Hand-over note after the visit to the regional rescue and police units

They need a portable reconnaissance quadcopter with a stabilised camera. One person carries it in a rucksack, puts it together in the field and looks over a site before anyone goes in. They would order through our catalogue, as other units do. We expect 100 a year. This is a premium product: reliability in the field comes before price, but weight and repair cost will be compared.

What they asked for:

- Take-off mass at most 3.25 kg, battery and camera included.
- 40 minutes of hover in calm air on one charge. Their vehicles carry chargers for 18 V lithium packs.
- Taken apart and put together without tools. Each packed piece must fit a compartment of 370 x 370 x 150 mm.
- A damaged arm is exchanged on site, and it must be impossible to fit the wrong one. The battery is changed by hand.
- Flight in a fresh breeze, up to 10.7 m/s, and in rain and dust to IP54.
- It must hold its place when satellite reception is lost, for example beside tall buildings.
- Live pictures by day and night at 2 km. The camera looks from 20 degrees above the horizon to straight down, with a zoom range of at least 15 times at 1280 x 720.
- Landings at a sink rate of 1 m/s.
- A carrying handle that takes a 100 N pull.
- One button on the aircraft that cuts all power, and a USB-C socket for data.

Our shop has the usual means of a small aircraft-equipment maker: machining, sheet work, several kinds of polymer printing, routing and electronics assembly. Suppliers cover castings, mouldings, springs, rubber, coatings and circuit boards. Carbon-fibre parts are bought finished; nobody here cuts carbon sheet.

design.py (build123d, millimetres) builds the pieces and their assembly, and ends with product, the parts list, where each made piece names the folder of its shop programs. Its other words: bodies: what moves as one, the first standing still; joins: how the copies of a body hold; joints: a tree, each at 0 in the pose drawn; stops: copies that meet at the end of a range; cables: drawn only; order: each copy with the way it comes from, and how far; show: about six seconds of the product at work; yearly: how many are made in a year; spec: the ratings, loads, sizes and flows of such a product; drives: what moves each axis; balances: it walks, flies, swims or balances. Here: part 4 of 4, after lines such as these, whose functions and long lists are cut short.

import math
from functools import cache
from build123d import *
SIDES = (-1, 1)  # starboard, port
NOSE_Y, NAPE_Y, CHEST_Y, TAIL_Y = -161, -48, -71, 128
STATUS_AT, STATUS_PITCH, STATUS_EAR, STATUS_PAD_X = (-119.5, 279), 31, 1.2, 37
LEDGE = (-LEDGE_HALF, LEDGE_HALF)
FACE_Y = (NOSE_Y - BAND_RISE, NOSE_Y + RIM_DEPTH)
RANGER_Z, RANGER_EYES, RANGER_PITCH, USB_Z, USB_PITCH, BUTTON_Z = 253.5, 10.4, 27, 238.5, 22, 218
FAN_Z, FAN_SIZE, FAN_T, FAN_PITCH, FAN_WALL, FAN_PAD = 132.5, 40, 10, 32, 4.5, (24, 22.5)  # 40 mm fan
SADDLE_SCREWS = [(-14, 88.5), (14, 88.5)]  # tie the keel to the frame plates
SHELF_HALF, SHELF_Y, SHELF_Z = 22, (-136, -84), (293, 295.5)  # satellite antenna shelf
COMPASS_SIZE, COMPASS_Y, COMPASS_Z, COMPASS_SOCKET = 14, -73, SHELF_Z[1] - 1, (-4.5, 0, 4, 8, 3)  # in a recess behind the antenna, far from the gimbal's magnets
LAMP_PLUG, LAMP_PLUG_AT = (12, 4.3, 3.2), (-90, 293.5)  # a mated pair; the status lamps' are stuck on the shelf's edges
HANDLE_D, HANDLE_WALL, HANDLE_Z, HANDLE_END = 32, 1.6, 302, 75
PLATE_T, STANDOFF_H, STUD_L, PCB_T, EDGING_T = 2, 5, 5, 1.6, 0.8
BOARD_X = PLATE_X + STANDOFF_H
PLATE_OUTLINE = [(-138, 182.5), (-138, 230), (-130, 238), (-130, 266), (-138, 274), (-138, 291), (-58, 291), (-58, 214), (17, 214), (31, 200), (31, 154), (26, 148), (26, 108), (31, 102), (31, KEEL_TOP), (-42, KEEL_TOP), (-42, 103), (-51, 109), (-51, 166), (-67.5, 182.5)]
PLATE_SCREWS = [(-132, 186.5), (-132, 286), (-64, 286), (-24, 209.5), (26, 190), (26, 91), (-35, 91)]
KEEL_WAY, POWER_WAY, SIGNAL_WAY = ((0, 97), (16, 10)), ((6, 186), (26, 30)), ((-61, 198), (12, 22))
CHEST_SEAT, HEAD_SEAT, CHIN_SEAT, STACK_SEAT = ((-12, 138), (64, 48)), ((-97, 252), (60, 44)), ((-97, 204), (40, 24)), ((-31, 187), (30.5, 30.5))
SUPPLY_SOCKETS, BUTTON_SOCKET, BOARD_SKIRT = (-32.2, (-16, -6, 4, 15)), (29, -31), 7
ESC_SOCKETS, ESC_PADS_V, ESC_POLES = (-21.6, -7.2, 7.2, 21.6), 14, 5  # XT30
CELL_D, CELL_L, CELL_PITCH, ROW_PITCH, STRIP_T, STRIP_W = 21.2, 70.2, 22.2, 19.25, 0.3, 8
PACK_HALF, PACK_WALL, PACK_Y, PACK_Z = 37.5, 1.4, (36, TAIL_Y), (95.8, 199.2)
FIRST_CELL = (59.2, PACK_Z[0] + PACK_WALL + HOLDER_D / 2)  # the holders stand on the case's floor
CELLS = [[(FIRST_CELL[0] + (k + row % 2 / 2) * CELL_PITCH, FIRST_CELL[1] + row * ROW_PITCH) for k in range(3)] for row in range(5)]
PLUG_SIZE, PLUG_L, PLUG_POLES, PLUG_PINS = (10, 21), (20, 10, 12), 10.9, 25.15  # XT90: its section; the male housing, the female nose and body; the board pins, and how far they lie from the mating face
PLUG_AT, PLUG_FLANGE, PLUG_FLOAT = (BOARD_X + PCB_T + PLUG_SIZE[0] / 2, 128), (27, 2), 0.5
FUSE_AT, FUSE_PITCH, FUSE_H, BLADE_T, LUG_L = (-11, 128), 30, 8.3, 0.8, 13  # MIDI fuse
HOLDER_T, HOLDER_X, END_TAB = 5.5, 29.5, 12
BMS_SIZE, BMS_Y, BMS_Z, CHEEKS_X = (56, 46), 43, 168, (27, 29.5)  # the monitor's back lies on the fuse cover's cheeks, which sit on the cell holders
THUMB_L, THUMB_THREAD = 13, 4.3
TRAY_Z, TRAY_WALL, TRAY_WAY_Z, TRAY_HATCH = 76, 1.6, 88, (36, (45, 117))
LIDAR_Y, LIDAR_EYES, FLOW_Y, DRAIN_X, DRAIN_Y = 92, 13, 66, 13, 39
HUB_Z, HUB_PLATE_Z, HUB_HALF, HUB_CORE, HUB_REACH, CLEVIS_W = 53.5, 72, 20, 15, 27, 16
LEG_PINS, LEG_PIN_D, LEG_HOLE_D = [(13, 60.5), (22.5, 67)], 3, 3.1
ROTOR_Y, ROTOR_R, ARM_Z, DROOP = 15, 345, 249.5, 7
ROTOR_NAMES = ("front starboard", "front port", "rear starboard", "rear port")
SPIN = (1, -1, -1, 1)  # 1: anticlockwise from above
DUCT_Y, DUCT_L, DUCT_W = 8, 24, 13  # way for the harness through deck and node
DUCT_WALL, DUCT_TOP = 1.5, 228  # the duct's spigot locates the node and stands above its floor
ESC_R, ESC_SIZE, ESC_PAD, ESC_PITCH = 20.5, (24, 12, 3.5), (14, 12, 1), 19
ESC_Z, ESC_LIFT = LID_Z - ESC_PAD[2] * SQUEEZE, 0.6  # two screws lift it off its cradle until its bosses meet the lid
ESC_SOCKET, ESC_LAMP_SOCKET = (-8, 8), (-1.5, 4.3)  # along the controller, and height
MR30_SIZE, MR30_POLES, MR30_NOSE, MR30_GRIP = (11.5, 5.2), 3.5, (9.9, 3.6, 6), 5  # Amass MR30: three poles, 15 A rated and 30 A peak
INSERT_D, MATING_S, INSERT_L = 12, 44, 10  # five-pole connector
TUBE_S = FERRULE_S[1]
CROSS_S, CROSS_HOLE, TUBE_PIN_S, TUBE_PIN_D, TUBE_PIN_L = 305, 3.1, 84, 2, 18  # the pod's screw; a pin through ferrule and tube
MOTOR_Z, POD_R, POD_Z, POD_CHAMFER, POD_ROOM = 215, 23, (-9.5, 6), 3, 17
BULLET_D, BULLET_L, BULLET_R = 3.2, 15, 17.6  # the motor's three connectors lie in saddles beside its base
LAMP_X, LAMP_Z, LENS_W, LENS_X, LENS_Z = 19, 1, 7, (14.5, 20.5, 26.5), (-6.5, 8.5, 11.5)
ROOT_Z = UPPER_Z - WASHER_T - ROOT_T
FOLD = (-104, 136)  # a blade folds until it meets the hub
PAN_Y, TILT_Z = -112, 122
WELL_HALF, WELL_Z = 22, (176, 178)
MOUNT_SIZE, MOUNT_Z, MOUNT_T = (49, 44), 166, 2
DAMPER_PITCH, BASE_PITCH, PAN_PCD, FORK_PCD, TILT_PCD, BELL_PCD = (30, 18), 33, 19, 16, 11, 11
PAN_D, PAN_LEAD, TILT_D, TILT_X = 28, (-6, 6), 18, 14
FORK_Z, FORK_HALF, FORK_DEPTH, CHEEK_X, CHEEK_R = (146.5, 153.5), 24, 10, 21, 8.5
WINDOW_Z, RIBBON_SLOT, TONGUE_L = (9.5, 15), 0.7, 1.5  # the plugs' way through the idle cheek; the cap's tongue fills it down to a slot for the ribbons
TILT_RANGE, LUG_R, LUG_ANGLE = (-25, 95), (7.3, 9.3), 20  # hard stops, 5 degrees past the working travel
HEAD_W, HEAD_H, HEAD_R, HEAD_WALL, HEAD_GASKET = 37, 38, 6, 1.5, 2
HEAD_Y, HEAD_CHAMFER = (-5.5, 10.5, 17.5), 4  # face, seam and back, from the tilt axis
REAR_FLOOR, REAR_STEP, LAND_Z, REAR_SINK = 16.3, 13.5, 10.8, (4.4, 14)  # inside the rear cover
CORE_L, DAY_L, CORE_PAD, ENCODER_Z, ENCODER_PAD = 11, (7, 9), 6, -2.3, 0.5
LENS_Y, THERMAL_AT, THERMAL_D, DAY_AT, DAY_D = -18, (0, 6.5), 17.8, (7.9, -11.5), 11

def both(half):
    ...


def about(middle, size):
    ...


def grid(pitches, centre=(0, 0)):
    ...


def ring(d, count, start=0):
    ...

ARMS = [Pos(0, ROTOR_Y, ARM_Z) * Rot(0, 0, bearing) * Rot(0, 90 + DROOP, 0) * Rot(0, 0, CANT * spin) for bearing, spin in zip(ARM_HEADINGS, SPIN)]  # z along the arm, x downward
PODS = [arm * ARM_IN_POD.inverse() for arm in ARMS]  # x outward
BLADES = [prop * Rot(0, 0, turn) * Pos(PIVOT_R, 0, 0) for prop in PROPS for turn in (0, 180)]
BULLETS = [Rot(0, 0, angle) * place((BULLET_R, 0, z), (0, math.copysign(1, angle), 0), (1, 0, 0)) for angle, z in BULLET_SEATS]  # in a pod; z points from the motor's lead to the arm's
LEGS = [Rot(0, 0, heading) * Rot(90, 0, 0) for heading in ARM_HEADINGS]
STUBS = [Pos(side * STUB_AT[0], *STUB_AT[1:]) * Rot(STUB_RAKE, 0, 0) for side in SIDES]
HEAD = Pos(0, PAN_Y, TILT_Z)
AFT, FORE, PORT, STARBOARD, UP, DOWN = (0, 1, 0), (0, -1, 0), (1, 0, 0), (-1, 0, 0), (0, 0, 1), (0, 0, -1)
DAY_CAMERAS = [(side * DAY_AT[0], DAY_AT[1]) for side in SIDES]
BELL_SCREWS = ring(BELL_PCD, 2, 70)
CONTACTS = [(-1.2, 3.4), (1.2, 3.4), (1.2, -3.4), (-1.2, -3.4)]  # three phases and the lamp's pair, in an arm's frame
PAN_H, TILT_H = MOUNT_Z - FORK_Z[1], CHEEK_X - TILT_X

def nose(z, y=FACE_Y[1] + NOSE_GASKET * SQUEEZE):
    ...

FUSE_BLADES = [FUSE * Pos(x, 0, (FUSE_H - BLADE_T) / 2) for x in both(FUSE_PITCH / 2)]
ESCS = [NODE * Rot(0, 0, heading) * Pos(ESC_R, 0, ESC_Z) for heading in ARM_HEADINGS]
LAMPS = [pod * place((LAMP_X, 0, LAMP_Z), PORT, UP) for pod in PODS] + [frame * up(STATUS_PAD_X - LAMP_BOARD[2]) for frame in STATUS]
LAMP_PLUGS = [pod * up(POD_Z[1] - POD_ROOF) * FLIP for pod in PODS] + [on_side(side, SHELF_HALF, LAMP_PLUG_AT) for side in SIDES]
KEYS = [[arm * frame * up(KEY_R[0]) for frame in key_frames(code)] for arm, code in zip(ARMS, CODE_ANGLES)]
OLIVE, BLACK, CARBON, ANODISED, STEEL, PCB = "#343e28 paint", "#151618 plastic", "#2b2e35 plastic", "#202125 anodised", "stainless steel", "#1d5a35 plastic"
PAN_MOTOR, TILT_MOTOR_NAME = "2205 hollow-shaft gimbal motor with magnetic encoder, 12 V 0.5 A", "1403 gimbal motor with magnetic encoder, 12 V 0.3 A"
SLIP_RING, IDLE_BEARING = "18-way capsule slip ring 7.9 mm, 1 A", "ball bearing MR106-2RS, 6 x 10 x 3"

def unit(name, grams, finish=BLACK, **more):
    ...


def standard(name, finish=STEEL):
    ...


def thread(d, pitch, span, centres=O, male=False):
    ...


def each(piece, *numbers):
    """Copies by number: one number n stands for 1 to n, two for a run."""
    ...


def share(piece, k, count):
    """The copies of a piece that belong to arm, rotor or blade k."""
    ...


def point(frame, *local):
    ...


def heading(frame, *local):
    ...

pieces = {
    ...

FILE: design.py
    "USB socket": unit("sealed USB-C panel socket", 3, STEEL),
    "Power button": unit("sealed latching push button 12 mm, 24 V 2 A", 6, "#2c3646 plastic", threads=thread(12, 0.75, (0, -14), male=True)),
    "Fan": unit("fan 40 x 10, 12 V 1 W", 14),
    "Lidar": unit("50 m lidar altimeter, 5 V 0.6 W", 12),
    "Flow camera": unit("optical flow camera, 5 V 0.3 W", 4),
    "Stub antenna": unit("2.4 GHz stub antenna, bulkhead mount", 7, threads=thread(6, 0.75, (8, 0), male=True)),
    "Pan stator": unit(PAN_MOTOR, 15, ANODISED, threads=thread(2, 0.4, (0, -5), ring(PAN_PCD, 4))),
    "Pan rotor": unit(PAN_MOTOR, 11, ANODISED, threads=thread(2, 0.4, (-PAN_H, 4 - PAN_H), ring(FORK_PCD, 4, 45))),
    "Tilt stator": unit(TILT_MOTOR_NAME, 5, "copper", threads=thread(2, 0.4, (0, -3.2), ring(TILT_PCD, 3, 90))),
    "Tilt rotor": unit(TILT_MOTOR_NAME, 3, ANODISED, threads=thread(1.6, 0.35, (-TILT_H, 2.2 - TILT_H), BELL_SCREWS)),
    "Slip ring": unit(SLIP_RING, 2),
    "Slip ring rotor": unit(SLIP_RING, 1),
    "Thermal camera": unit("thermal camera core 640 x 480 with lens, 1 W", 22, "chrome"),
    # No zoom lens fits these 11 mm barrels. The 20 x at 1280 x 720 comes from two fixed lenses (6.7 x) and a crop of their sensors (3 x)
    "Day camera": unit("daylight camera module 3840 x 2160 with 3 mm wide lens, 0.5 W", 5, "#14181f plastic"),
    "Long-lens camera": unit("daylight camera module 3840 x 2160 with 20 mm lens, 0.5 W", 7, "#14181f plastic"),
    "Camera board": unit("video encoder and gyroscope board, 12 V 1.5 W", 4, PCB),
    # 0.8 N/mm each puts the 0.13 kg gimbal at 25 Hz, under the rotors' 62 to 90 Hz; it sags 0.4 mm, away from the chin.
    "Gimbal damper": unit("hollow silicone damping ball 9 x 8 for 4.5 holes, 0.8 N/mm", 0.4, "black rubber", material="silicone"),
    "Head plug": unit("silicone blanking plug for a 3.2 hole", 0.02, "black rubber", material="silicone"),
    **{f"{side} seal": unit("self-adhesive closed-cell EPDM foam strip 1.5 x 3, cut to length", 0.7, "black rubber", material="foam") for side in ("Starboard", "Port")},
    "Standoff": unit("aluminium standoff M2.5 x 5, male-female", 0.2, "aluminium", threads=thread(2.5, 0.45, (0, -STUD_L), male=True) + thread(2.5, 0.45, (STANDOFF_H, 1))),
    "Motor sleeve": unit("flanged aluminium compression limiter M3 x 4", 0.15, ANODISED),
    "Plate tie": unit("aluminium spacer M2.5 x 16, tapped through", 0.55, "aluminium", threads=thread(2.5, 0.45, LEDGE)),
    "Button nut": unit("the push button's own nut M12 x 0.75", 1.1, STEEL, threads=thread(12, 0.75, (0, 2.5))),
    "Antenna nut": unit("the stub antenna's own nut M6 x 0.75", 0.4, STEEL, threads=thread(6, 0.75, (0, 2))),
    **{f"{way} edging": unit("self-adhesive edge strip for 2 mm plate, cut to length", grams, "black rubber") for way, grams in (("Keel", 0.35), ("Power", 0.35), ("Signal", 0.2))},
    "Thumb screw": unit("captive knurled thumb screw M3 x 13, aluminium head", 2, ANODISED, threads=thread(3, 0.5, (THUMB_THREAD - THUMB_L, -THUMB_L), male=True)),
    "Friction washer": unit("PTFE-coated stainless washer 5.1 x 12 x 0.3", 0.2, material="stainless steel 304"),
    "Wave washer": unit("wave spring washer 5.2 x 11 x 0.15, free height 1.1, 30 N at 0.5", 0.09, STEEL, material="stainless spring steel 301"),
    "Bearing outer ring": {"bought": "BEARING 684"},
    "Bearing inner ring": {"bought": "BEARING 684"},
    "Idle outer ring": unit(IDLE_BEARING, 0.45, STEEL),
    "Idle inner ring": unit(IDLE_BEARING, 0.3, STEEL),
    "Grille screw": standard("ISO7380 M3x6", "blackened steel"),
    "Leg pin": standard(f"ISO2338 {LEG_PIN_D}x{CLEVIS_W}", "blackened steel"),
    "Sealing washer": standard("NYLON M2.5", BLACK),
    "Arm seal": {"bought": "ORING 16x1.5"},
    "Collar ring": {"bought": "ORING 21x1.5"},
    "M3 insert": {"bought": "INSERT M3x5"},
    "Ear insert": {"bought": "INSERT M3x4"},
    "Grille insert": {"bought": "INSERT M3x4"},
    "M4 insert": {"bought": "INSERT M4x6"},
    "Lid insert": {"bought": "INSERT M2.5x4"},
    **{piece: standard(name) for piece, name in {
        "Shell screw": "ISO7380 M3x10", "Plate screw": "TAPPING 2.9x9.5", "Board screw": "ISO7380 M2.5x5", "Nose screw": "TAPPING 2.2x6.5", "Tie screw": "ISO7380 M2.5x5",
        "Controller screw": "ISO7380 M2.5x4", "Camera screw": "TAPPING 2.2x6.5", "Lens screw": "TAPPING 2.9x6.5", "Cap screw": "TAPPING 2.9x6.5", "Tab screw": "ISO10642 M3x8",
        "Handle bolt": "ISO4762 M4x10", "Tray screw": "TAPPING 2.9x9.5", "Pack screw": "WOOD 2.2x8", "Fuse screw": "ISO7380 M5x6", "Fuse nut": "ISO4035 M5",
        "Post nut": "ISO7040 M8", "Node screw": "ISO4762 M4x8", "Lid screw": "ISO7380 M2.5x6", "Key pin": "ISO2338 3x5", "Coding pin": "ISO2338 2.5x5", "Tube pin": "ISO2338 2x18",
        "Thumb washer": "DIN137 M3", "Cross screw": "ISO7380 M3x25", "Cross nut": "ISO10511 M3",
        "Shaft clip": "DIN6799 3.2", "Motor screw": "ISO7380 M3x8", "Hub screw": "ISO7380 M3x6", "Pivot screw": "ISO7380 M3x6", "Bell screw": "ISO4762 M1.6x3",
        "Base screw": "ISO4762 M2x10", "Pan screw": "ISO4762 M2x5", "Fork screw": "ISO4762 M2x8", "Trim screw": "TAPPING 2.2x6.5", "Tilt screw": "ISO10642 M2x5",
        "Front head screw": "ISO4762 M2x20", "Rear head screw": "TAPPING 2.2x9.5"}.items()},
}

BLADE_COPIES = [f"{'Anticlockwise' if SPIN[k // 2] > 0 else 'Clockwise'} blade-{SPIN[:k // 2].count(SPIN[k // 2]) * 2 + k % 2 + 1}" for k in range(8)]
FERRULES = [f"{name.capitalize()} ferrule-1" for name in ROTOR_NAMES]
CAMERAS = ["Thermal camera-1", "Day camera-1", "Long-lens camera-1"]
LENS_COPIES = [f"{('Green', 'Red')[k % 2]} lens-{k // 2 + 1}" for k in range(4)]
ROTORS = [f"{name} rotor" for name in ROTOR_NAMES]
FOLDS = [f"{name} blade {k}" for name in ROTOR_NAMES for k in (1, 2)]

bodies = {"airframe": ["Spine-1"]}
for k, rotor in enumerate(ROTORS):
    counts = {"Motor bell": 1, "Bearing inner ring": 2, "Shaft clip": 1, "Upper hub plate": 1, "Lower hub plate": 1, "Hub screw": 2, "Blade pivot": 2, "Pivot screw": 2, "Friction washer": 4, "Wave washer": 2}
    bodies[rotor] = [copy for piece, count in counts.items() for copy in share(piece, k, count)]
bodies.update({fold: [copy] for fold, copy in zip(FOLDS, BLADE_COPIES)})
bodies["fork"] = ["Fork-1", "Pan rotor-1", "Slip ring rotor-1", "Trim screw-1", "Tilt stator-1", "Fork cap-1", "Idle outer ring-1", *each("Fork screw", 4), *each("Tilt screw", 3)]
bodies["camera head"] = ["Head front-1", "Head gasket-1", "Head rear-1", "Front head screw-1", "Rear head screw-1", *CAMERAS, "Camera board-1", "Core pad-1", "Encoder pad-1",
                         *each("Bell screw", 2), *each("Head plug", 2), "Tilt rotor-1", "Trunnion-1", "Idle inner ring-1", "Camera screw-1"]

joints = [{"name": rotor, "type": "hinge", "on": "airframe", "moves": rotor, "at": point(pod, 0, 0, -13), "axis": heading(pod, 0, 0, spin)} for rotor, pod, spin in zip(ROTORS, PODS, SPIN)]
joints += [{"name": fold, "type": "hinge", "on": ROTORS[k // 2], "moves": fold, "at": point(BLADES[k], 0, 0, ROOT_Z), "axis": heading(BLADES[k], 0, 0, SPIN[k // 2]), "range": list(FOLD),
            "holds_by": [f"Friction washer-{2 * k + 1}", BLADE_COPIES[k]]} for k, fold in enumerate(FOLDS)]
joints += [{"name": "pan", "type": "hinge", "on": "airframe", "moves": "fork", "at": [0, PAN_Y, FORK_Z[1]], "axis": list(UP), "range": [-160, 160]},
           {"name": "tilt", "type": "hinge", "on": "fork", "moves": "camera head", "at": [0, PAN_Y, TILT_Z], "axis": list(PORT), "range": list(TILT_RANGE)}]
stops = [{"joint": "tilt", "at": angle, "between": ["Head front-1", "Fork-1"]} for angle in TILT_RANGE]

# Rotors: 380 rpm/V gives 0.025 N m/A, so 10 A rated and 15 A peak; 5,400 rpm under load.
drives = [{"joint": rotor, "by": [f"Motor stator-{k}", f"Motor bell-{k}"], "rated": 0.24, "peak": 0.35, "speed": 32400} for k, rotor in enumerate(ROTORS, 1)]
# Gimbal: what stators of 22 x 5 and 14 x 3 give; the head is balanced to about 1 mm and asks 0.0007 N m.
drives += [{"joint": "pan", "by": ["Pan stator-1", "Pan rotor-1"], "rated": 0.02, "peak": 0.035, "speed": 120},
           {"joint": "tilt", "by": ["Tilt stator-1", "Tilt rotor-1"], "rated": 0.005, "peak": 0.009, "speed": 120}]


def joined(how, host, *copies):
    return [[copy, host, how] for copy in copies]


CELL_ROWS = [each("Cell", 3 * row + 1, 3 * row + 3) for row in range(5)]
# Screws in metal threads go in with medium thread-locker; the pivot screws are torqued to 1 N m, the fuse's to 4 N m. The motors' bearings are pressed by their maker.
# Sockets, tubes and pods are bonded in jigs that take the key pin or its slot as their datum, and hold each rotor's cant to 0.2 degrees.
# Cameras, status lenses, fork cap, fuse and the pods' connectors are bedded in silicone that peels, so all of these come off again.
joins = [
    *joined("press", "Spine-1", *each("M3 insert", 4), *each("M4 insert", 6), *each("Grille insert", 4)),  # knurled inserts, here and in node and pack, are melted in
    *(join for n in (1, 2) for join in joined("glue", f"Frame plate-{n}", f"Keel edging-{n}", f"Power edging-{n}", f"Signal edging-{n}")),
    *joined("glue", "Spine-1", *each("Spacer", 7), "Landing post-1", "Satellite antenna-1", "Compass-1", "Well seal-1", "Starboard seal-1", "Port seal-1", *each("Lamp plug", 5, 6)),
    *joined("snap", "Spine-1", "Fan-1"), *joined("solder", "Power board-1", "Bay plug-1"),
    *joined("glue", "Starboard shell-1", "Lamp board-5", "Green status lens-1", "Outlet filter-1"), *joined("glue", "Port shell-1", "Lamp board-6", "Red status lens-1", "Outlet filter-2"),
    *joined("glue", "Sensor tray-1", "Lidar-1", "Flow camera-1", *each("Outlet filter", 3, 4)),
    *joined("glue", "Pack case-1", "Pack pad-1", "Pack gasket-1"), *joined("glue", "Pack lid-1", "Pack pad-2"),
    *joined("glue", "Fuse cover-1", "Pack fuse-1", "Battery monitor-1", *each("Cell holder", 2)), *joined("press", "Pack case-1", *each("Ear insert", 2)),
    *(join for holder in each("Cell holder", 2) for join in joined("glue", holder, *each("Cell", 15))),
    *([paper, cell, "glue"] for paper, cell in zip(each("Insulating ring", 15), each("Cell", 15))),
    # The strips are laser-welded to the cells' poles, so no contact spring is needed.
    *(join for link, row in zip(each("Link strip", 4), (0, 2, 1, 3)) for join in joined("weld", link, *CELL_ROWS[row], *CELL_ROWS[row + 1])),
    *joined("weld", "End strip-1", *CELL_ROWS[0]), *joined("weld", "End strip-2", *CELL_ROWS[4]),
    *joined("glue", "Leg hub-1", *each("Leg", 4), *each("Leg pin", 8)), *joined("glue", "Hand nut-1", "Post nut-1"),
    *joined("press", "Arm node-1", *each("Lid insert", 4)), *joined("glue", "Arm node-1", *each("Arm socket", 4)),
    *(join for host in ("Gimbal mount-1", "Spine-1") for join in joined("snap", host, *each("Gimbal damper", 4))),
    *joined("glue", "Gimbal mount-1", "Slip ring-1"), *joined("glue", "Fork-1", "Fork cap-1"), *joined("press", "Fork-1", "Idle outer ring-1"),
    *joined("glue", "Head front-1", *CAMERAS), *joined("press", "Head front-1", "Trunnion-1", *each("Head plug", 2)), *joined("press", "Trunnion-1", "Idle inner ring-1"),
    *joined("glue", "Head rear-1", "Core pad-1", "Encoder pad-1"), *joined("glue", "Encoder pad-1", "Camera board-1"),
]
for k in range(4):
    n = k + 1
    joins += [[f"Arm receptacle-{n}", f"Arm socket-{n}", "glue"], *joined("press", f"Arm socket-{n}", f"Key pin-{n}", f"Coding pin-{n}"), [f"Controller pad-{n}", f"Speed controller-{n}", "glue"],
              *joined("glue", FERRULES[k], f"Arm plug-{n}", f"Arm tube-{n}", f"Tube pin-{n}"),
              *joined("glue", f"Motor pod-{n}", f"Arm tube-{n}", f"Lamp board-{n}", LENS_COPIES[k], *share("Motor sleeve", k, 4), f"Lamp plug-{n}", *share("Phase connector", k, 3)),
              [f"Motor plug-{n}", f"Speed controller-{n}", "press"],
              *joined("press", f"Motor base-{n}", *share("Bearing outer ring", k, 2)), *joined("press", f"Motor bell-{n}", *share("Bearing inner ring", k, 2))]


def put(copies, side=None, travel=40):
    step = {"put": [copies] if isinstance(copies, str) else copies}
    return {**step, "from": list(side), "travel": travel} if side else step


def along(copies, *moves):
    return {**put(copies), "path": [list(move) for move in moves]}


def group(name, *steps):
    return {"group": name, "steps": list(steps)}


def bearing(n):
    return [f"Bearing outer ring-{n}", f"Bearing inner ring-{n}"]


def arm_steps(k):
    n, out, pod = k + 1, heading(ARMS[k], 0, 0, 1), PODS[k]
    back, over = [-v for v in out], heading(ARMS[k], -1, 0, 0)
    return [
        # The motor is bought whole; these are its maker's steps, and the clip is sprung on
        group(f"motor {n}", put([f"Motor base-{n}", f"Motor stator-{n}"]), put(bearing(2 * k + 1), DOWN), put(bearing(2 * n), UP), put(f"Motor bell-{n}", DOWN), put(f"Shaft clip-{n}", UP, 10)),
        group(f"propeller {n}", put(f"Lower hub plate-{n}"), put(share("Blade pivot", k, 2), DOWN), put(share("Wave washer", k, 2), UP), put(share("Friction washer", k, 4)[0::2], UP),
              put(BLADE_COPIES[2 * k:2 * n], UP), put(share("Friction washer", k, 4)[1::2], UP), put(f"Upper hub plate-{n}", UP), put(share("Pivot screw", k, 2), UP)),
        # The arm is bonded, drilled and pinned empty. Then the plug draws its leads in from the root, their connectors passing either side of pin and screw, and lamp and motor are plugged in at the pod.
        group(f"arm {n}", put(FERRULES[k]), put(f"Arm tube-{n}", out), put(f"Tube pin-{n}", over), put(f"Collar-{n}", out, 270),
              put(f"Motor pod-{n}", out), put(f"Cross nut-{n}", [-v for v in over]), put(f"Cross screw-{n}", over), put(f"Arm seal-{n}", back), put(f"Arm plug-{n}", back),
              put(f"Lamp board-{n}", heading(pod, 1, 0, 0)), put(LENS_COPIES[k], heading(pod, 1, 0, 0)), put(f"Lamp plug-{n}", DOWN), put(share("Motor sleeve", k, 4), UP),
              *(along(copy, [5 * v for v in heading(pod * seat, -1, 0, 0)], (0, 0, -30)) for copy, seat in zip(share("Phase connector", k, 3), BULLETS)),
              put(f"@motor {n}", DOWN), put(share("Motor screw", k, 4), UP)),
        put(f"@arm {n}", out), put(f"@propeller {n}", DOWN), put(share("Hub screw", k, 2), DOWN)]


def socket_steps(k):
    n, out = k + 1, heading(ARMS[k], 0, 0, 1)
    pins = [put(f"{pin}-{n}", heading(frame, 0, 0, 1), 10) for pin, frame in zip(("Key pin", "Coding pin"), KEYS[k])]
    return [group(f"socket {n}", put(f"Arm socket-{n}"), *pins, put(f"Arm receptacle-{n}", out, 45), put(f"Collar ring-{n}", out)), put(f"@socket {n}", out, 45)]


def shell_steps(k, shell, lens, side):
    inward = [-v for v in side]
    return [group(shell.lower(), put(f"{shell}-1"), put([f"Lamp board-{5 + k}", f"Outlet filter-{k + 1}"], inward, 50), put(lens, side), put(share("Lens screw", k, 2), side)),
            put(f"@{shell.lower()}", side, 60), put(share("Shell screw", k, 7), side)]


def plate_steps(k, side):
    return [put(f"Frame plate-{k + 1}", side), put(share("Plate screw", k, len(PLATE_SCREWS + SADDLE_SCREWS)), side), put([f"{way} edging-{k + 1}" for way in ("Keel", "Power", "Signal")], side)]


def outboard(piece, side):
    """The copies of a board fitting on one side; they are numbered in fours, starboard and port in turn."""
    return [copy for seat in range(side, 7, 2) for copy in share(piece, seat, 4)]


SIDEWAYS = (60, 0, 0)
order = [
    put("Spine-1"), put([*each("M3 insert", 2), *each("M4 insert", 4)], UP, 12), put([*each("M3 insert", 3, 4), *each("M4 insert", 5, 6)], AFT, 12), put(each("Grille insert", 4), FORE, 12),
    put("Starboard seal-1", STARBOARD), put("Port seal-1", PORT),
    along("Landing post-1", (0, 0, 52), SIDEWAYS),
    along("Nose gasket-1", (0, 8, 0), SIDEWAYS), along(["Range finder-1", "USB socket-1"], (0, 8, 0), SIDEWAYS), along(each("Nose screw", 4), (0, 16, 0), SIDEWAYS),
    put("Power button-1", FORE), along("Button nut-1", (0, 16, 0), SIDEWAYS),
    along("Fan-1", (0, 14, 0), SIDEWAYS), put("Inlet filter-1", FORE, 10), put("Grille-1", FORE, 10), put(each("Grille screw", 4), FORE, 12),
    along("Satellite antenna-1", (0, 0, 1), SIDEWAYS), along("Compass-1", (0, 0, 3), SIDEWAYS), put("Lamp plug-5", STARBOARD), put("Lamp plug-6", PORT),
    group("camera head", put("Head front-1"), put(["Tilt rotor-1", "Tilt stator-1"], PORT), put(each("Bell screw", 2), STARBOARD, 45), put(each("Head plug", 2), STARBOARD)),
    group("head back", put("Head rear-1"), put(["Core pad-1", "Encoder pad-1"], FORE), put("Camera board-1", FORE)),
    # The idle bearing is pressed on the trunnion by its inner ring, on the bench; a stepped punch then drives outer ring and trunnion home together, with cheek and head backed from inside.
    group("idler", put("Trunnion-1"), put(["Idle outer ring-1", "Idle inner ring-1"], PORT)),
    # The slip ring's plug goes through fork and trunnion into the empty head; the cameras follow, all leads are plugged into the board on their loops, and the head is closed last.
    group("gimbal", put("Gimbal mount-1"), put(each("Gimbal damper", 4), UP),
          put(["Pan stator-1", "Pan rotor-1"], DOWN), put(each("Pan screw", 4), UP), put(["Slip ring-1", "Slip ring rotor-1"], UP),
          put("Base gasket-1", DOWN), put("Gimbal base-1", DOWN), put(each("Base screw", 4), DOWN), put("Fork-1", DOWN), put(each("Fork screw", 4), DOWN, 50), put("Trim screw-1", FORE),
          put("@camera head", DOWN, 50), put(each("Tilt screw", 3), PORT), put("@idler", STARBOARD), put("Fork cap-1", STARBOARD),
          *(put(camera, AFT) for camera in CAMERAS), put("Camera screw-1", AFT), put("Head gasket-1", AFT), put("@head back", AFT), put("Front head screw-1", FORE), put("Rear head screw-1", AFT)),
    along("@gimbal", (0, 0, -16), (0, -80, 0)), along("Well seal-1", (0, 0, 4), SIDEWAYS),
    *plate_steps(0, STARBOARD), put(outboard("Standoff", 0), STARBOARD), put(each("Plate tie", 16), PORT),
    *plate_steps(1, PORT), put(outboard("Standoff", 1) + each("Tie screw", 4), PORT),
    put(["Mission computer-1", "Gimbal controller-1", "Radio-1", "Flight controller-1"], STARBOARD), put(["Network switch-1", "Satellite receiver-1"], PORT),
    group("power board", put("Power board-1"), put("Bay plug-1", PORT)), along("@power board", (0, -3, 0), SIDEWAYS),
    put(outboard("Board screw", 0), STARBOARD), put(outboard("Board screw", 1), PORT), put(each("Spacer", 7), PORT, 80),
    # Node and tray go on, and all their leads are plugged in, while both sides are still open.
    group("node", put("Arm node-1"), put(each("Lid insert", 4), UP), *(step for k in range(4) for step in socket_steps(k))),
    put("Deck gasket-1", UP, 110), put("@node", UP, 110), put(each("Node screw", 4), UP, 110),
    *(step for n in range(1, 5) for step in (group(f"controller {n}", put(f"Speed controller-{n}"), put(f"Controller pad-{n}", UP), put(f"Motor plug-{n}", DOWN)), put(f"@controller {n}", UP, 70))),
    put("Node gasket-1", UP, 70), put("Node lid-1", UP, 70), put(each("Lid screw", 4), UP, 70), put(each("Sealing washer", 8), UP, 70), put(each("Controller screw", 8), UP, 70),
    group("tray", put("Sensor tray-1"), put(["Lidar-1", "Flow camera-1", *each("Outlet filter", 3, 4)], UP), put(each("Stub antenna", 2), heading(STUBS[0], 0, 0, -1)), put(each("Antenna nut", 2), heading(STUBS[0], 0, 0, 1))),
    put("@tray", DOWN), put(each("Tray screw", 4), DOWN),
    # Each shell's lamp is plugged in on its own side, with the shell held 80 mm off.
    *shell_steps(0, "Starboard shell", "Green status lens-1", STARBOARD), *shell_steps(1, "Port shell", "Red status lens-1", PORT),
    put("Handle-1", UP), put(each("Tab screw", 2), UP), put(each("Handle bolt", 2), AFT, 140), put("Handle cap-1", AFT), put("Cap screw-1", STARBOARD), put("Cap screw-2", PORT),
    group("landing module", put("Leg hub-1"), *(put(f"Leg-{n}", heading(leg, 1, 0, 0)) for n, leg in enumerate(LEGS, 1)), *(put(share("Leg pin", k, 2), heading(leg, 0, 0, 1), 16) for k, leg in enumerate(LEGS))),
    put("@landing module", DOWN, 50), group("hand nut", put("Hand nut-1"), put("Post nut-1", DOWN)), put("@hand nut", DOWN),
    *(step for k in range(4) for step in arm_steps(k)),
    group("fuse", put("Pack fuse-1"), put(each("Fuse screw", 2), FORE), put(each("Fuse lug", 2), AFT), put(each("Fuse nut", 2), AFT), put("Fuse cover-1", AFT),
          put("Pack plug-1", PORT), put("Battery monitor-1", FORE)),
    # All of the pack's leads are joined on the bench, with both ends of the cell block open.
    group("cells", put("Cell holder-1"), put(each("Cell", 15), PORT, 80), put("Cell holder-2", PORT),
          *(put(share("Insulating ring", row, 3), (PORT, STARBOARD)[row % 2]) for row in range(5)),
          put([*each("Link strip", 2), "End strip-2"], STARBOARD), put([*each("Link strip", 3, 4), "End strip-1"], PORT), put("@fuse", FORE)),
    group("battery", put("Pack case-1"), put(each("Ear insert", 2), AFT), put("Pack pad-1", PORT, 80),
          put("@cells", PORT, 80), group("pack lid", put("Pack lid-1"), put("Pack pad-2", STARBOARD)), put("@pack lid", PORT), put(each("Pack screw", 4), PORT),
          put("Pack gasket-1", FORE, 110), put(each("Thumb washer", 2), AFT), put(each("Thumb screw", 2), AFT)),
    put("@battery", AFT, 110),
]


def lead(d, colour, *corners, body="airframe"):
    """A cable through corners, each rounded to a little over three diameters."""
    corners, through = [Vector(*corner) for corner in corners], []
    ways = [(b - a).normalized() for a, b in zip(corners, corners[1:])]
    through.append((corners[0], ways[0]))
    for corner, before, after in zip(corners[1:], ways, ways[1:]):
        reach = max(3.3 * d * math.tan(math.radians(before.get_angle(after)) / 2), 0.5)
        through += [(corner - before * reach, before), (corner + after * reach, after)]
    through.append((corners[-1], ways[-1]))
    return {"d": d, "finish": f"{colour} rubber", "through": [[body, [round(v, 2) for v in at], [round(v, 3) for v in course]] for at, course in through]}


SOCKET_X, RUN_X = BOARD_X + PCB_T + 5, 28  # the sockets' mouths, and the plane in which the harness runs
CROSSING_Y, NOSE_CROSSING_Y = SIGNAL_WAY[0][0], PLATE_OUTLINE[0][0] - 3.5


def socket(side, seat, u, v, x=SOCKET_X):
    """From the harness down into a socket; u is aft of the board's centre, v above it."""
    y, z = seat[0][0] + u, seat[0][1] + v
    return [(side * RUN_X, y, z), (side * x, y, z)]


def out_of(*where):
    return socket(*where)[::-1]


def supply(k, shift=0):
    return out_of(1, CHEST_SEAT, SUPPLY_SOCKETS[0], SUPPLY_SOCKETS[1][k] + shift, BOARD_X + PCB_T)


def cross(side, y, z):
    """From one side's harness to the other's."""
    return [(side * RUN_X, y, z), (-side * RUN_X, y, z)]


# Supply rails
#   18 V (15 to 21), 63 A peak with the avionics: cells (75 A), 70 A fuse on plus and 100 A battery monitor on minus, XT90 on the power board, its shunts and master switch (still to be worked out);
#     from there an XT30 and an 18 AWG pair (15 A) to each speed controller
#   12 V, 5 A, of which 3 A are drawn: power board's first converter; radio, mission computer, network switch, fan, gimbal controller with both its motors and the cameras
#   5 V, 2 A: power board's second converter; flight controller, and through it satellite receiver, compass, range finder, lidar, flow camera, status lamps
# Drivers and inputs
#   power and stop button: its own socket on the power board, where it is to work the master switch, whose circuit has still to be worked out; released, it must cut the speed controllers and both converters
#   rotor motors and pod lamps: each its speed controller in the node; an MR30 (15 A) and a lamp plug on service loops, then three phases and a lamp pair through the arm's connector and tube,
#     to three bullet connectors (20 A) and a lamp plug in the pod
#   status lamps: flight controller; each through a plug on its own side, and a loop that lets its shell come off
#   compass: the flight controller's I2C port, own lead
#   pan and tilt set-points: ground station, radio, switch, mission computer, flight controller, and from there a serial lead to the gimbal controller's command port
#   pan motor and encoder: gimbal controller, own lead; tilt motor, encoder and cameras: slip ring, then flat cables in the fork
#   slip ring, 16 of 18 ways: 3 phases, 5 for the encoder, 2 for 12 V, 4 for Ethernet, 2 for the gyroscope
#   speed controllers: throttle from the flight controller, which stops them on disarming, and lands on a lost link or a low pack, well above the battery monitor's cut-off
#   the pack is charged off the aircraft; the USB socket carries data only
# A lead to a board, sensor or lamp is a sleeved bundle of two or more cores with a latching plug, drawn as one cable
cables = []

for k, (arm, pod, esc) in enumerate(zip(ARMS, PODS, ESCS)):
    underside, loop, duct_y, drop = -ESC_SIZE[2], DUCT_TOP + 3 - ESC_Z, DUCT_Y - 7 + 4.5 * k, 6.2
    mouths = [(ESC_SOCKET[0], across_esc, underside - ESC_SOCKET[1] - MR30_GRIP) for across_esc in (MR30_POLES, 0, -MR30_POLES)] + [(ESC_LAMP_SOCKET[0], MR30_POLES / 2, underside - ESC_LAMP_SOCKET[1])]
    for (x, y), mouth, seat, colour, d in zip(CONTACTS, mouths, [*BULLETS, None], ("red", "yellow", "black", "white"), (1.8, 1.8, 1.8, 1.1)):
        start, bend = (point(arm, 0, mouth[1], station) for station in (MATING_S - INSERT_L, ESC_R + drop))
        cables.append(lead(d, colour, start, bend, point(esc, drop, mouth[1], loop), point(esc, *mouth[:2], loop), point(esc, *mouth)))
        tube = [point(arm, x, 0.8 * y, MATING_S + INSERT_L), point(arm, x, 0.8 * y, TUBE_S), point(arm, x, y, CROSS_S + 3)]
        if seat:
            ends = [[point(pod * seat, 0, 0, end * reach) for reach in (BULLET_L / 2 + straight, BULLET_L / 2)] for end, straight in zip(SIDES, (3.6, 2.6))]
            fan_out = pod * Rot(0, 0, math.copysign(36, y) + 4 * x)
            cables += [lead(d, colour, *tube, point(pod, -POD_R, y, seat.position.Z), *ends[1]), lead(d, colour, point(fan_out, 6.5, 0, -8), point(fan_out, 20, 0, -7.5), *ends[0])]
        else:
            near, far = (point(LAMP_PLUGS[k], end, 0, LAMP_PLUG[2] / 2) for end in about(0, LAMP_PLUG[0]))
            cables += [lead(d, colour, *tube, point(pod, -POD_R - 5, y, -1), point(pod, -POD_ROOM - 2, 0, 2), near), lead(d, colour, far, point(pod, LAMP_X, 0, LAMP_Z))]
    for pole, colour in zip(SIDES, ("black", "red")):
        top = point(esc, 3, 4.5 * pole, underside)
        x, y, land = 1.5 + 1.5 * pole, CHEST_SEAT[0][0] + ESC_SOCKETS[k] + pole * ESC_POLES / 2, CHEST_SEAT[0][1] + ESC_PADS_V + 2
        cables.append(lead(2.2, colour, top, (*top[:2], 239), (x, duct_y, 234), (x, duct_y, 194), (20, duct_y, 191), (19.2, y, 177), (19.2, y, land)))
    top = point(esc, 3, 0, underside)
    cables.append(lead(1.2, "white", *out_of(-1, STACK_SEAT, 16, 2 * k - 3), (-RUN_X, duct_y, 190), (-3.5, duct_y, 190), (-3.5, duct_y, 234), (*top[:2], 239), top))

# In the pack: insulated flat copper braids of 6 mm2, drawn by their thickness, and a balance lead from each strip but the most negative
PLUG_BACK, TAB_Y, STRIP_X, BMS_FACE = PACK_Y[0] + PLUG_L[2] + 0.7, FIRST_CELL[0] - END_TAB - 2, CELL_L / 2, BMS_Y - PCB_T - 0.6
FUSE_IN, FUSE_OUT = (point(blade, 0, LUG_L, BLADE_T + 1.75) for blade in FUSE_BLADES)
PLUS_Z, MINUS_Z = about(PLUG_AT[1], PLUG_POLES)
cables += [lead(1.2, "red", (STRIP_X, TAB_Y, CELLS[0][0][1]), (28, FUSE_IN[1], 104), (*FUSE_IN[:2], 104), FUSE_IN),
           lead(1.2, "red", FUSE_OUT, (*FUSE_OUT[:2], 108.5), (13, FUSE_OUT[1], 108.5), (13, PLUG_BACK, PLUS_Z), (PLUG_AT[0], PLUG_BACK, PLUS_Z)),
           lead(0.5, "white", (STRIP_X - 0.3, TAB_Y, CELLS[0][0][1] + 2), (33, TAB_Y, PLUG_AT[1]), (33, TAB_Y, BMS_Z - 20), (33, BMS_FACE, BMS_Z - 10), (26, BMS_FACE + 0.3, BMS_Z - 4)),
           lead(1.2, "black", (0.6 - STRIP_X, TAB_Y, CELLS[4][0][1]), (0.6 - STRIP_X, BMS_FACE, CELLS[4][0][1]), (-25.5, BMS_FACE, CELLS[4][0][1]), (-25.5, BMS_FACE, BMS_Z + 10)),
           lead(1.2, "black", (PLUG_AT[0], BMS_Y + 0.6, BMS_Z - 14), (PLUG_AT[0], BMS_Y + 0.6, BMS_Z - 21), (PLUG_AT[0], PLUG_BACK, PLUG_AT[1] + 11), (PLUG_AT[0], PLUG_BACK, MINUS_Z))]
for side, row, z in ((-1, 0, BMS_Z - 4), (-1, 2, BMS_Z), (1, 2, BMS_Z), (1, 4, BMS_Z + 4)):
    x, level = side * (STRIP_X + 0.35), CELLS[row][0][1]
    cables.append(lead(0.5, "white", (x, FIRST_CELL[0] - STRIP_W / 2, level), (x, BMS_FACE, level), (side * 32, BMS_FACE, z), (side * 26, BMS_FACE + 0.3, z)))

SLIP_TOP, UNDER_BAY = MOUNT_Z + MOUNT_T + 3, TRAY_WAY_Z - 1.5
COMPASS_MOUTH = (COMPASS_SOCKET[0] - COMPASS_SOCKET[2] / 2, COMPASS_Y, COMPASS_Z + PCB_T + COMPASS_SOCKET[4] / 2)
COMPASS_RUN = (-20, CROSSING_Y + 2)  # its lead drops behind the mission computer
STUDS = [(point(stub, 0, 0, 8), point(stub, 0, 0, 12)) for stub in STUBS]
cables += [
    lead(1.6, "red", *supply(3), *cross(1, CROSSING_Y, 191), *socket(-1, STACK_SEAT, -16, 0)),
    lead(1.6, "red", *supply(2, 1.5), *cross(1, CROSSING_Y - 2, 195), (-RUN_X, -70, 218), *socket(-1, HEAD_SEAT, 16, -22)),
    lead(1.6, "red", *supply(2, -1.5), (RUN_X, -62, 176), *socket(1, HEAD_SEAT, 18, -22)),
    lead(1.6, "red", *supply(1), *cross(1, CROSSING_Y + 2, 198), *socket(-1, CHIN_SEAT, 21, 0)),
    lead(1.2, "red", *supply(0, 1.5), (RUN_X, CHEST_Y + 10, FAN_Z - 8), (FAN_SIZE / 2, CHEST_Y + 10, FAN_Z - 8)),
    lead(1.6, "red", *supply(0, -1.5), *cross(1, -4, KEEL_WAY[0][1]), (-RUN_X, -43, 108), *socket(-1, CHEST_SEAT, -30, -6, SOCKET_X + 1)),
    lead(1.4, "grey", *out_of(-1, STACK_SEAT, -7, 16), *cross(-1, CROSSING_Y + 2, 205), *socket(1, CHIN_SEAT, 21, 0)),
    lead(1.2, "red", *out_of(-1, STACK_SEAT, -16, 9), *cross(-1, CROSSING_Y, 203), *socket(1, CHIN_SEAT, 21, -4)),
    lead(1.4, "grey", *out_of(-1, STACK_SEAT, -16, -6), (-RUN_X - 2, -60, 186), (-RUN_X - 2, -85, 217), *socket(-1, CHIN_SEAT, 0, 13)),
    lead(1.4, "grey", *out_of(-1, STACK_SEAT, -3, 16), (-RUN_X, -64, 214), *socket(-1, HEAD_SEAT, 8, -22)),
    lead(1.4, "black", *out_of(1, CHIN_SEAT, 0, 12), (RUN_X, CHIN_SEAT[0][0], SHELF_Z[1] + 1.5), (SHELF_HALF, CHIN_SEAT[0][0], SHELF_Z[1] + 1.5)),
    lead(1.2, "grey", COMPASS_MOUTH, (COMPASS_RUN[0], *COMPASS_MOUTH[1:]), (*COMPASS_RUN, COMPASS_MOUTH[2]), (*COMPASS_RUN, 212), (-RUN_X, -30, 212), *socket(-1, STACK_SEAT, 9, 16)),
    lead(1.6, "blue", *out_of(1, HEAD_SEAT, -6, -22), *cross(1, NOSE_CROSSING_Y, 228), *socket(-1, HEAD_SEAT, -8, -22)),
    lead(1.6, "blue", *out_of(1, HEAD_SEAT, 6, -22), (RUN_X, -70, 210), *cross(1, 16, 180), (-RUN_X, 19, 166), *socket(-1, CHEST_SEAT, 31, 8, SOCKET_X + 1)),
    lead(1.4, "blue", *out_of(1, HEAD_SEAT, -18, -22), (RUN_X, NOSE_CROSSING_Y, 204), (1.2, NOSE_CROSSING_Y, 204), (1.2, PAN_Y, 204), (1.2, PAN_Y, SLIP_TOP)),
    lead(1.4, "grey", *out_of(-1, CHIN_SEAT, 3, -13), (-RUN_X, NOSE_CROSSING_Y, 200), (-1.2, NOSE_CROSSING_Y, 200), (-1.2, PAN_Y, 200), (-1.2, PAN_Y, SLIP_TOP)),
    lead(1.4, "grey", *out_of(-1, CHIN_SEAT, -3, -13), (-RUN_X, NOSE_CROSSING_Y, 197), (PAN_LEAD[0], NOSE_CROSSING_Y, 197), (PAN_LEAD[0], PAN_Y + PAN_LEAD[1], 197), (PAN_LEAD[0], PAN_Y + PAN_LEAD[1], MOUNT_Z)),
    lead(1.4, "grey", point(nose(RANGER_Z), 2, 0, -10), (2, CROSSING_Y, RANGER_Z), (2, CROSSING_Y, 202), (-RUN_X, CROSSING_Y, 202), *socket(-1, STACK_SEAT, -16, 6)),
    lead(1.6, "black", point(nose(USB_Z), 0, 0, -8), (0, NOSE_CROSSING_Y, USB_Z), (-RUN_X, NOSE_CROSSING_Y, 231), *socket(-1, HEAD_SEAT, -16, -22)),
    lead(1.2, "white", (-2, FACE_Y[0] + 18, BUTTON_Z), (-2, -139, BUTTON_Z), (-2, -130, BUTTON_Z + 4), (-2, CROSSING_Y - 3, BUTTON_Z + 4), (-2, CROSSING_Y - 3, 200), (RUN_X, CROSSING_Y - 3, 200),
         (RUN_X, CROSSING_Y - 3, CHEST_SEAT[0][1] + BUTTON_SOCKET[1]), *socket(1, CHEST_SEAT, *BUTTON_SOCKET, BOARD_X + PCB_T)),
    lead(1.4, "grey", (-12, LIDAR_Y - 9, UNDER_BAY + 1.6), (-12, 28, UNDER_BAY + 1.6), (-24, 28, 100), (-24, 28, 171), *socket(-1, STACK_SEAT, 6, -16)),
    lead(1.4, "grey", (-8, FLOW_Y - 9, UNDER_BAY - 3), (-8, 50, UNDER_BAY - 3), (-14.5, 40, UNDER_BAY), (-14.5, 28, UNDER_BAY), (-26, 28, 100), (-26, 28, 174), *socket(-1, STACK_SEAT, 0, -16)),
    lead(1.2, "black", *STUDS[0], (-25, 28, UNDER_BAY), (-20, 28, 130), (-20, 21, 130)),
    lead(1.2, "black", *STUDS[1], (25, 28, UNDER_BAY), (25, 4, KEEL_WAY[0][1]), (-20, 4, KEEL_WAY[0][1]), (-20, 28, 105), (-20, 28, 136), (-20, 21, 136)),
]
for side, lamp, plug, harness in ((-1, LAMPS[4], LAMP_PLUGS[4], [(-RUN_X, -59, 210), *socket(-1, STACK_SEAT, 2, 16)]),
                                  (1, LAMPS[5], LAMP_PLUGS[5], [*cross(1, CROSSING_Y - 2, 206), *socket(-1, STACK_SEAT, 7, 16)])):
    front, rear = (point(plug, side * end, 0, LAMP_PLUG[2] / 2) for end in about(0, LAMP_PLUG[0]))
    x, (y, z) = side * (RUN_X + 2), STATUS_AT
    cables += [lead(1.2, "white", point(lamp, 0, 0, 0), (x, y, z), (x, -72, z), (x, -72, z + 9), (x, y - 2, z + 9), (front[0] + side, y - 2, z), (front[0] + side, y + 10, z), (front[0], y + 15, front[2]), front),
               lead(1.2, "white", rear, (rear[0], harness[0][1], rear[2]), *harness)]


def in_fork(*corners):
    return [point(HEAD, *corner) for corner in corners]


# From the slip ring, drawn by their thickness: flat cables to the tilt motor and its encoder, and micro-coaxial ribbons for supply and video through the hollow trunnion.
# In the head each lead has a fold, so that it is plugged in with the rear cover 25 mm off.
ARCH = [(1, 0, 28.5), (1, 0, 25.3), (17.2, 0, 25.3), (21.4, 0, 21)]
FOLD_Y, SOCKET_Y, SLOT_Z = (8.5, 10, 11.5), REAR_FLOOR - ENCODER_PAD - 2.5, WINDOW_Z[0] + RIBBON_SLOT / 2
for y in both(0.5):
    fold = [(-12, y, 0), (-12, FOLD_Y[1], y + 1), (5, FOLD_Y[1], y + 1), (5, FOLD_Y[1], y - 2), (-8, FOLD_Y[1], y - 2), (-8, SOCKET_Y, y - 2)]
    ribbon = lead(0.4, "orange", *in_fork(*((-x, y, z) for x, _, z in ARCH), (-21.4, y, SLOT_Z), (-25.1, y, SLOT_Z), (-25.1, y, 0), *fold), body="fork")
    for stop in ribbon["through"][1 - 2 * len(fold):]:
        stop[0] = "camera head"
    cables += [ribbon, lead(0.4, "orange", *in_fork(*((x, y, z) for x, _, z in [*ARCH, (21.4, 0, 14), (20.3, 0, TILT_D / 2)])), body="fork")]
for (x, z), depth in zip((THERMAL_AT, *DAY_CAMERAS), (CORE_L, *DAY_L)):
    turn = z - math.copysign(15, z)
    corners = [(x, HEAD_Y[0] + HEAD_WALL + depth, z), (x, FOLD_Y[0], z), (x, FOLD_Y[0], turn), (x, FOLD_Y[2], turn), (x, FOLD_Y[2], z), (x, SOCKET_Y, z)]
    cables.append(lead(0.3, "orange", *in_fork(*corners), body="camera head"))

# A slack aramid loop through two of the dampers keeps the gimbal if they tear
(x, front), (_, rear) = grid(DAMPER_PITCH, (0, PAN_Y))[:2]
under, over = MOUNT_Z - 3.5, WELL_Z[1] + 4
cables.append(lead(0.6, "yellow", (x, PAN_Y, over), (x, front, over), (x, front, under), (x, rear, under), (x, rear, over), (x, PAN_Y + 0.5, over)))

product = {
    "name": "Reconnaissance quadcopter",
    "yearly": 100,
    "pieces": pieces,
    "bodies": bodies,
    "joins": joins,
    "joints": joints,
    "stops": stops,
    "drives": drives,
    "balances": True,
    "cables": cables,
    "order": order,
    "show": [{"light": True, "move": {**{rotor: 360 for rotor in ROTORS}, "tilt": -15}, "seconds": 1},
             {"move": {**{rotor: 1440 for rotor in ROTORS}, "pan": -90, "tilt": 30}, "seconds": 1.5, "steady": True},
             {"move": {**{rotor: 2880 for rotor in ROTORS}, "pan": 90, "tilt": 45}, "seconds": 2, "steady": True},
             {"move": {**{rotor: 3960 for rotor in ROTORS}, "pan": 0, "tilt": 90}, "seconds": 1.5, "steady": True},
             {"move": {**{rotor: 4320 for rotor in ROTORS}, "tilt": 0}, "seconds": 1}],
    # Designed to IP54: seals at the shells' seam, nose, gimbal well, battery, deck, node, arms and camera head; foam filters behind louvres at the air's inlet and outlets; drains in the belly
    "spec": {"grams": 3250, "volts": 18, "watts": 320, "ip": 54, "run_hours": 0.67,
             "loads": [{"on": "Motor base-2", "newtons": 15, "way": list(UP), "at": point(PODS[1], 0, 0, 0)},  # full thrust of one rotor
                       {"on": "Handle-1", "newtons": 100, "way": list(UP), "at": [0, ROTOR_Y, HANDLE_Z - HANDLE_D / 2]}]},  # three times the weight
}
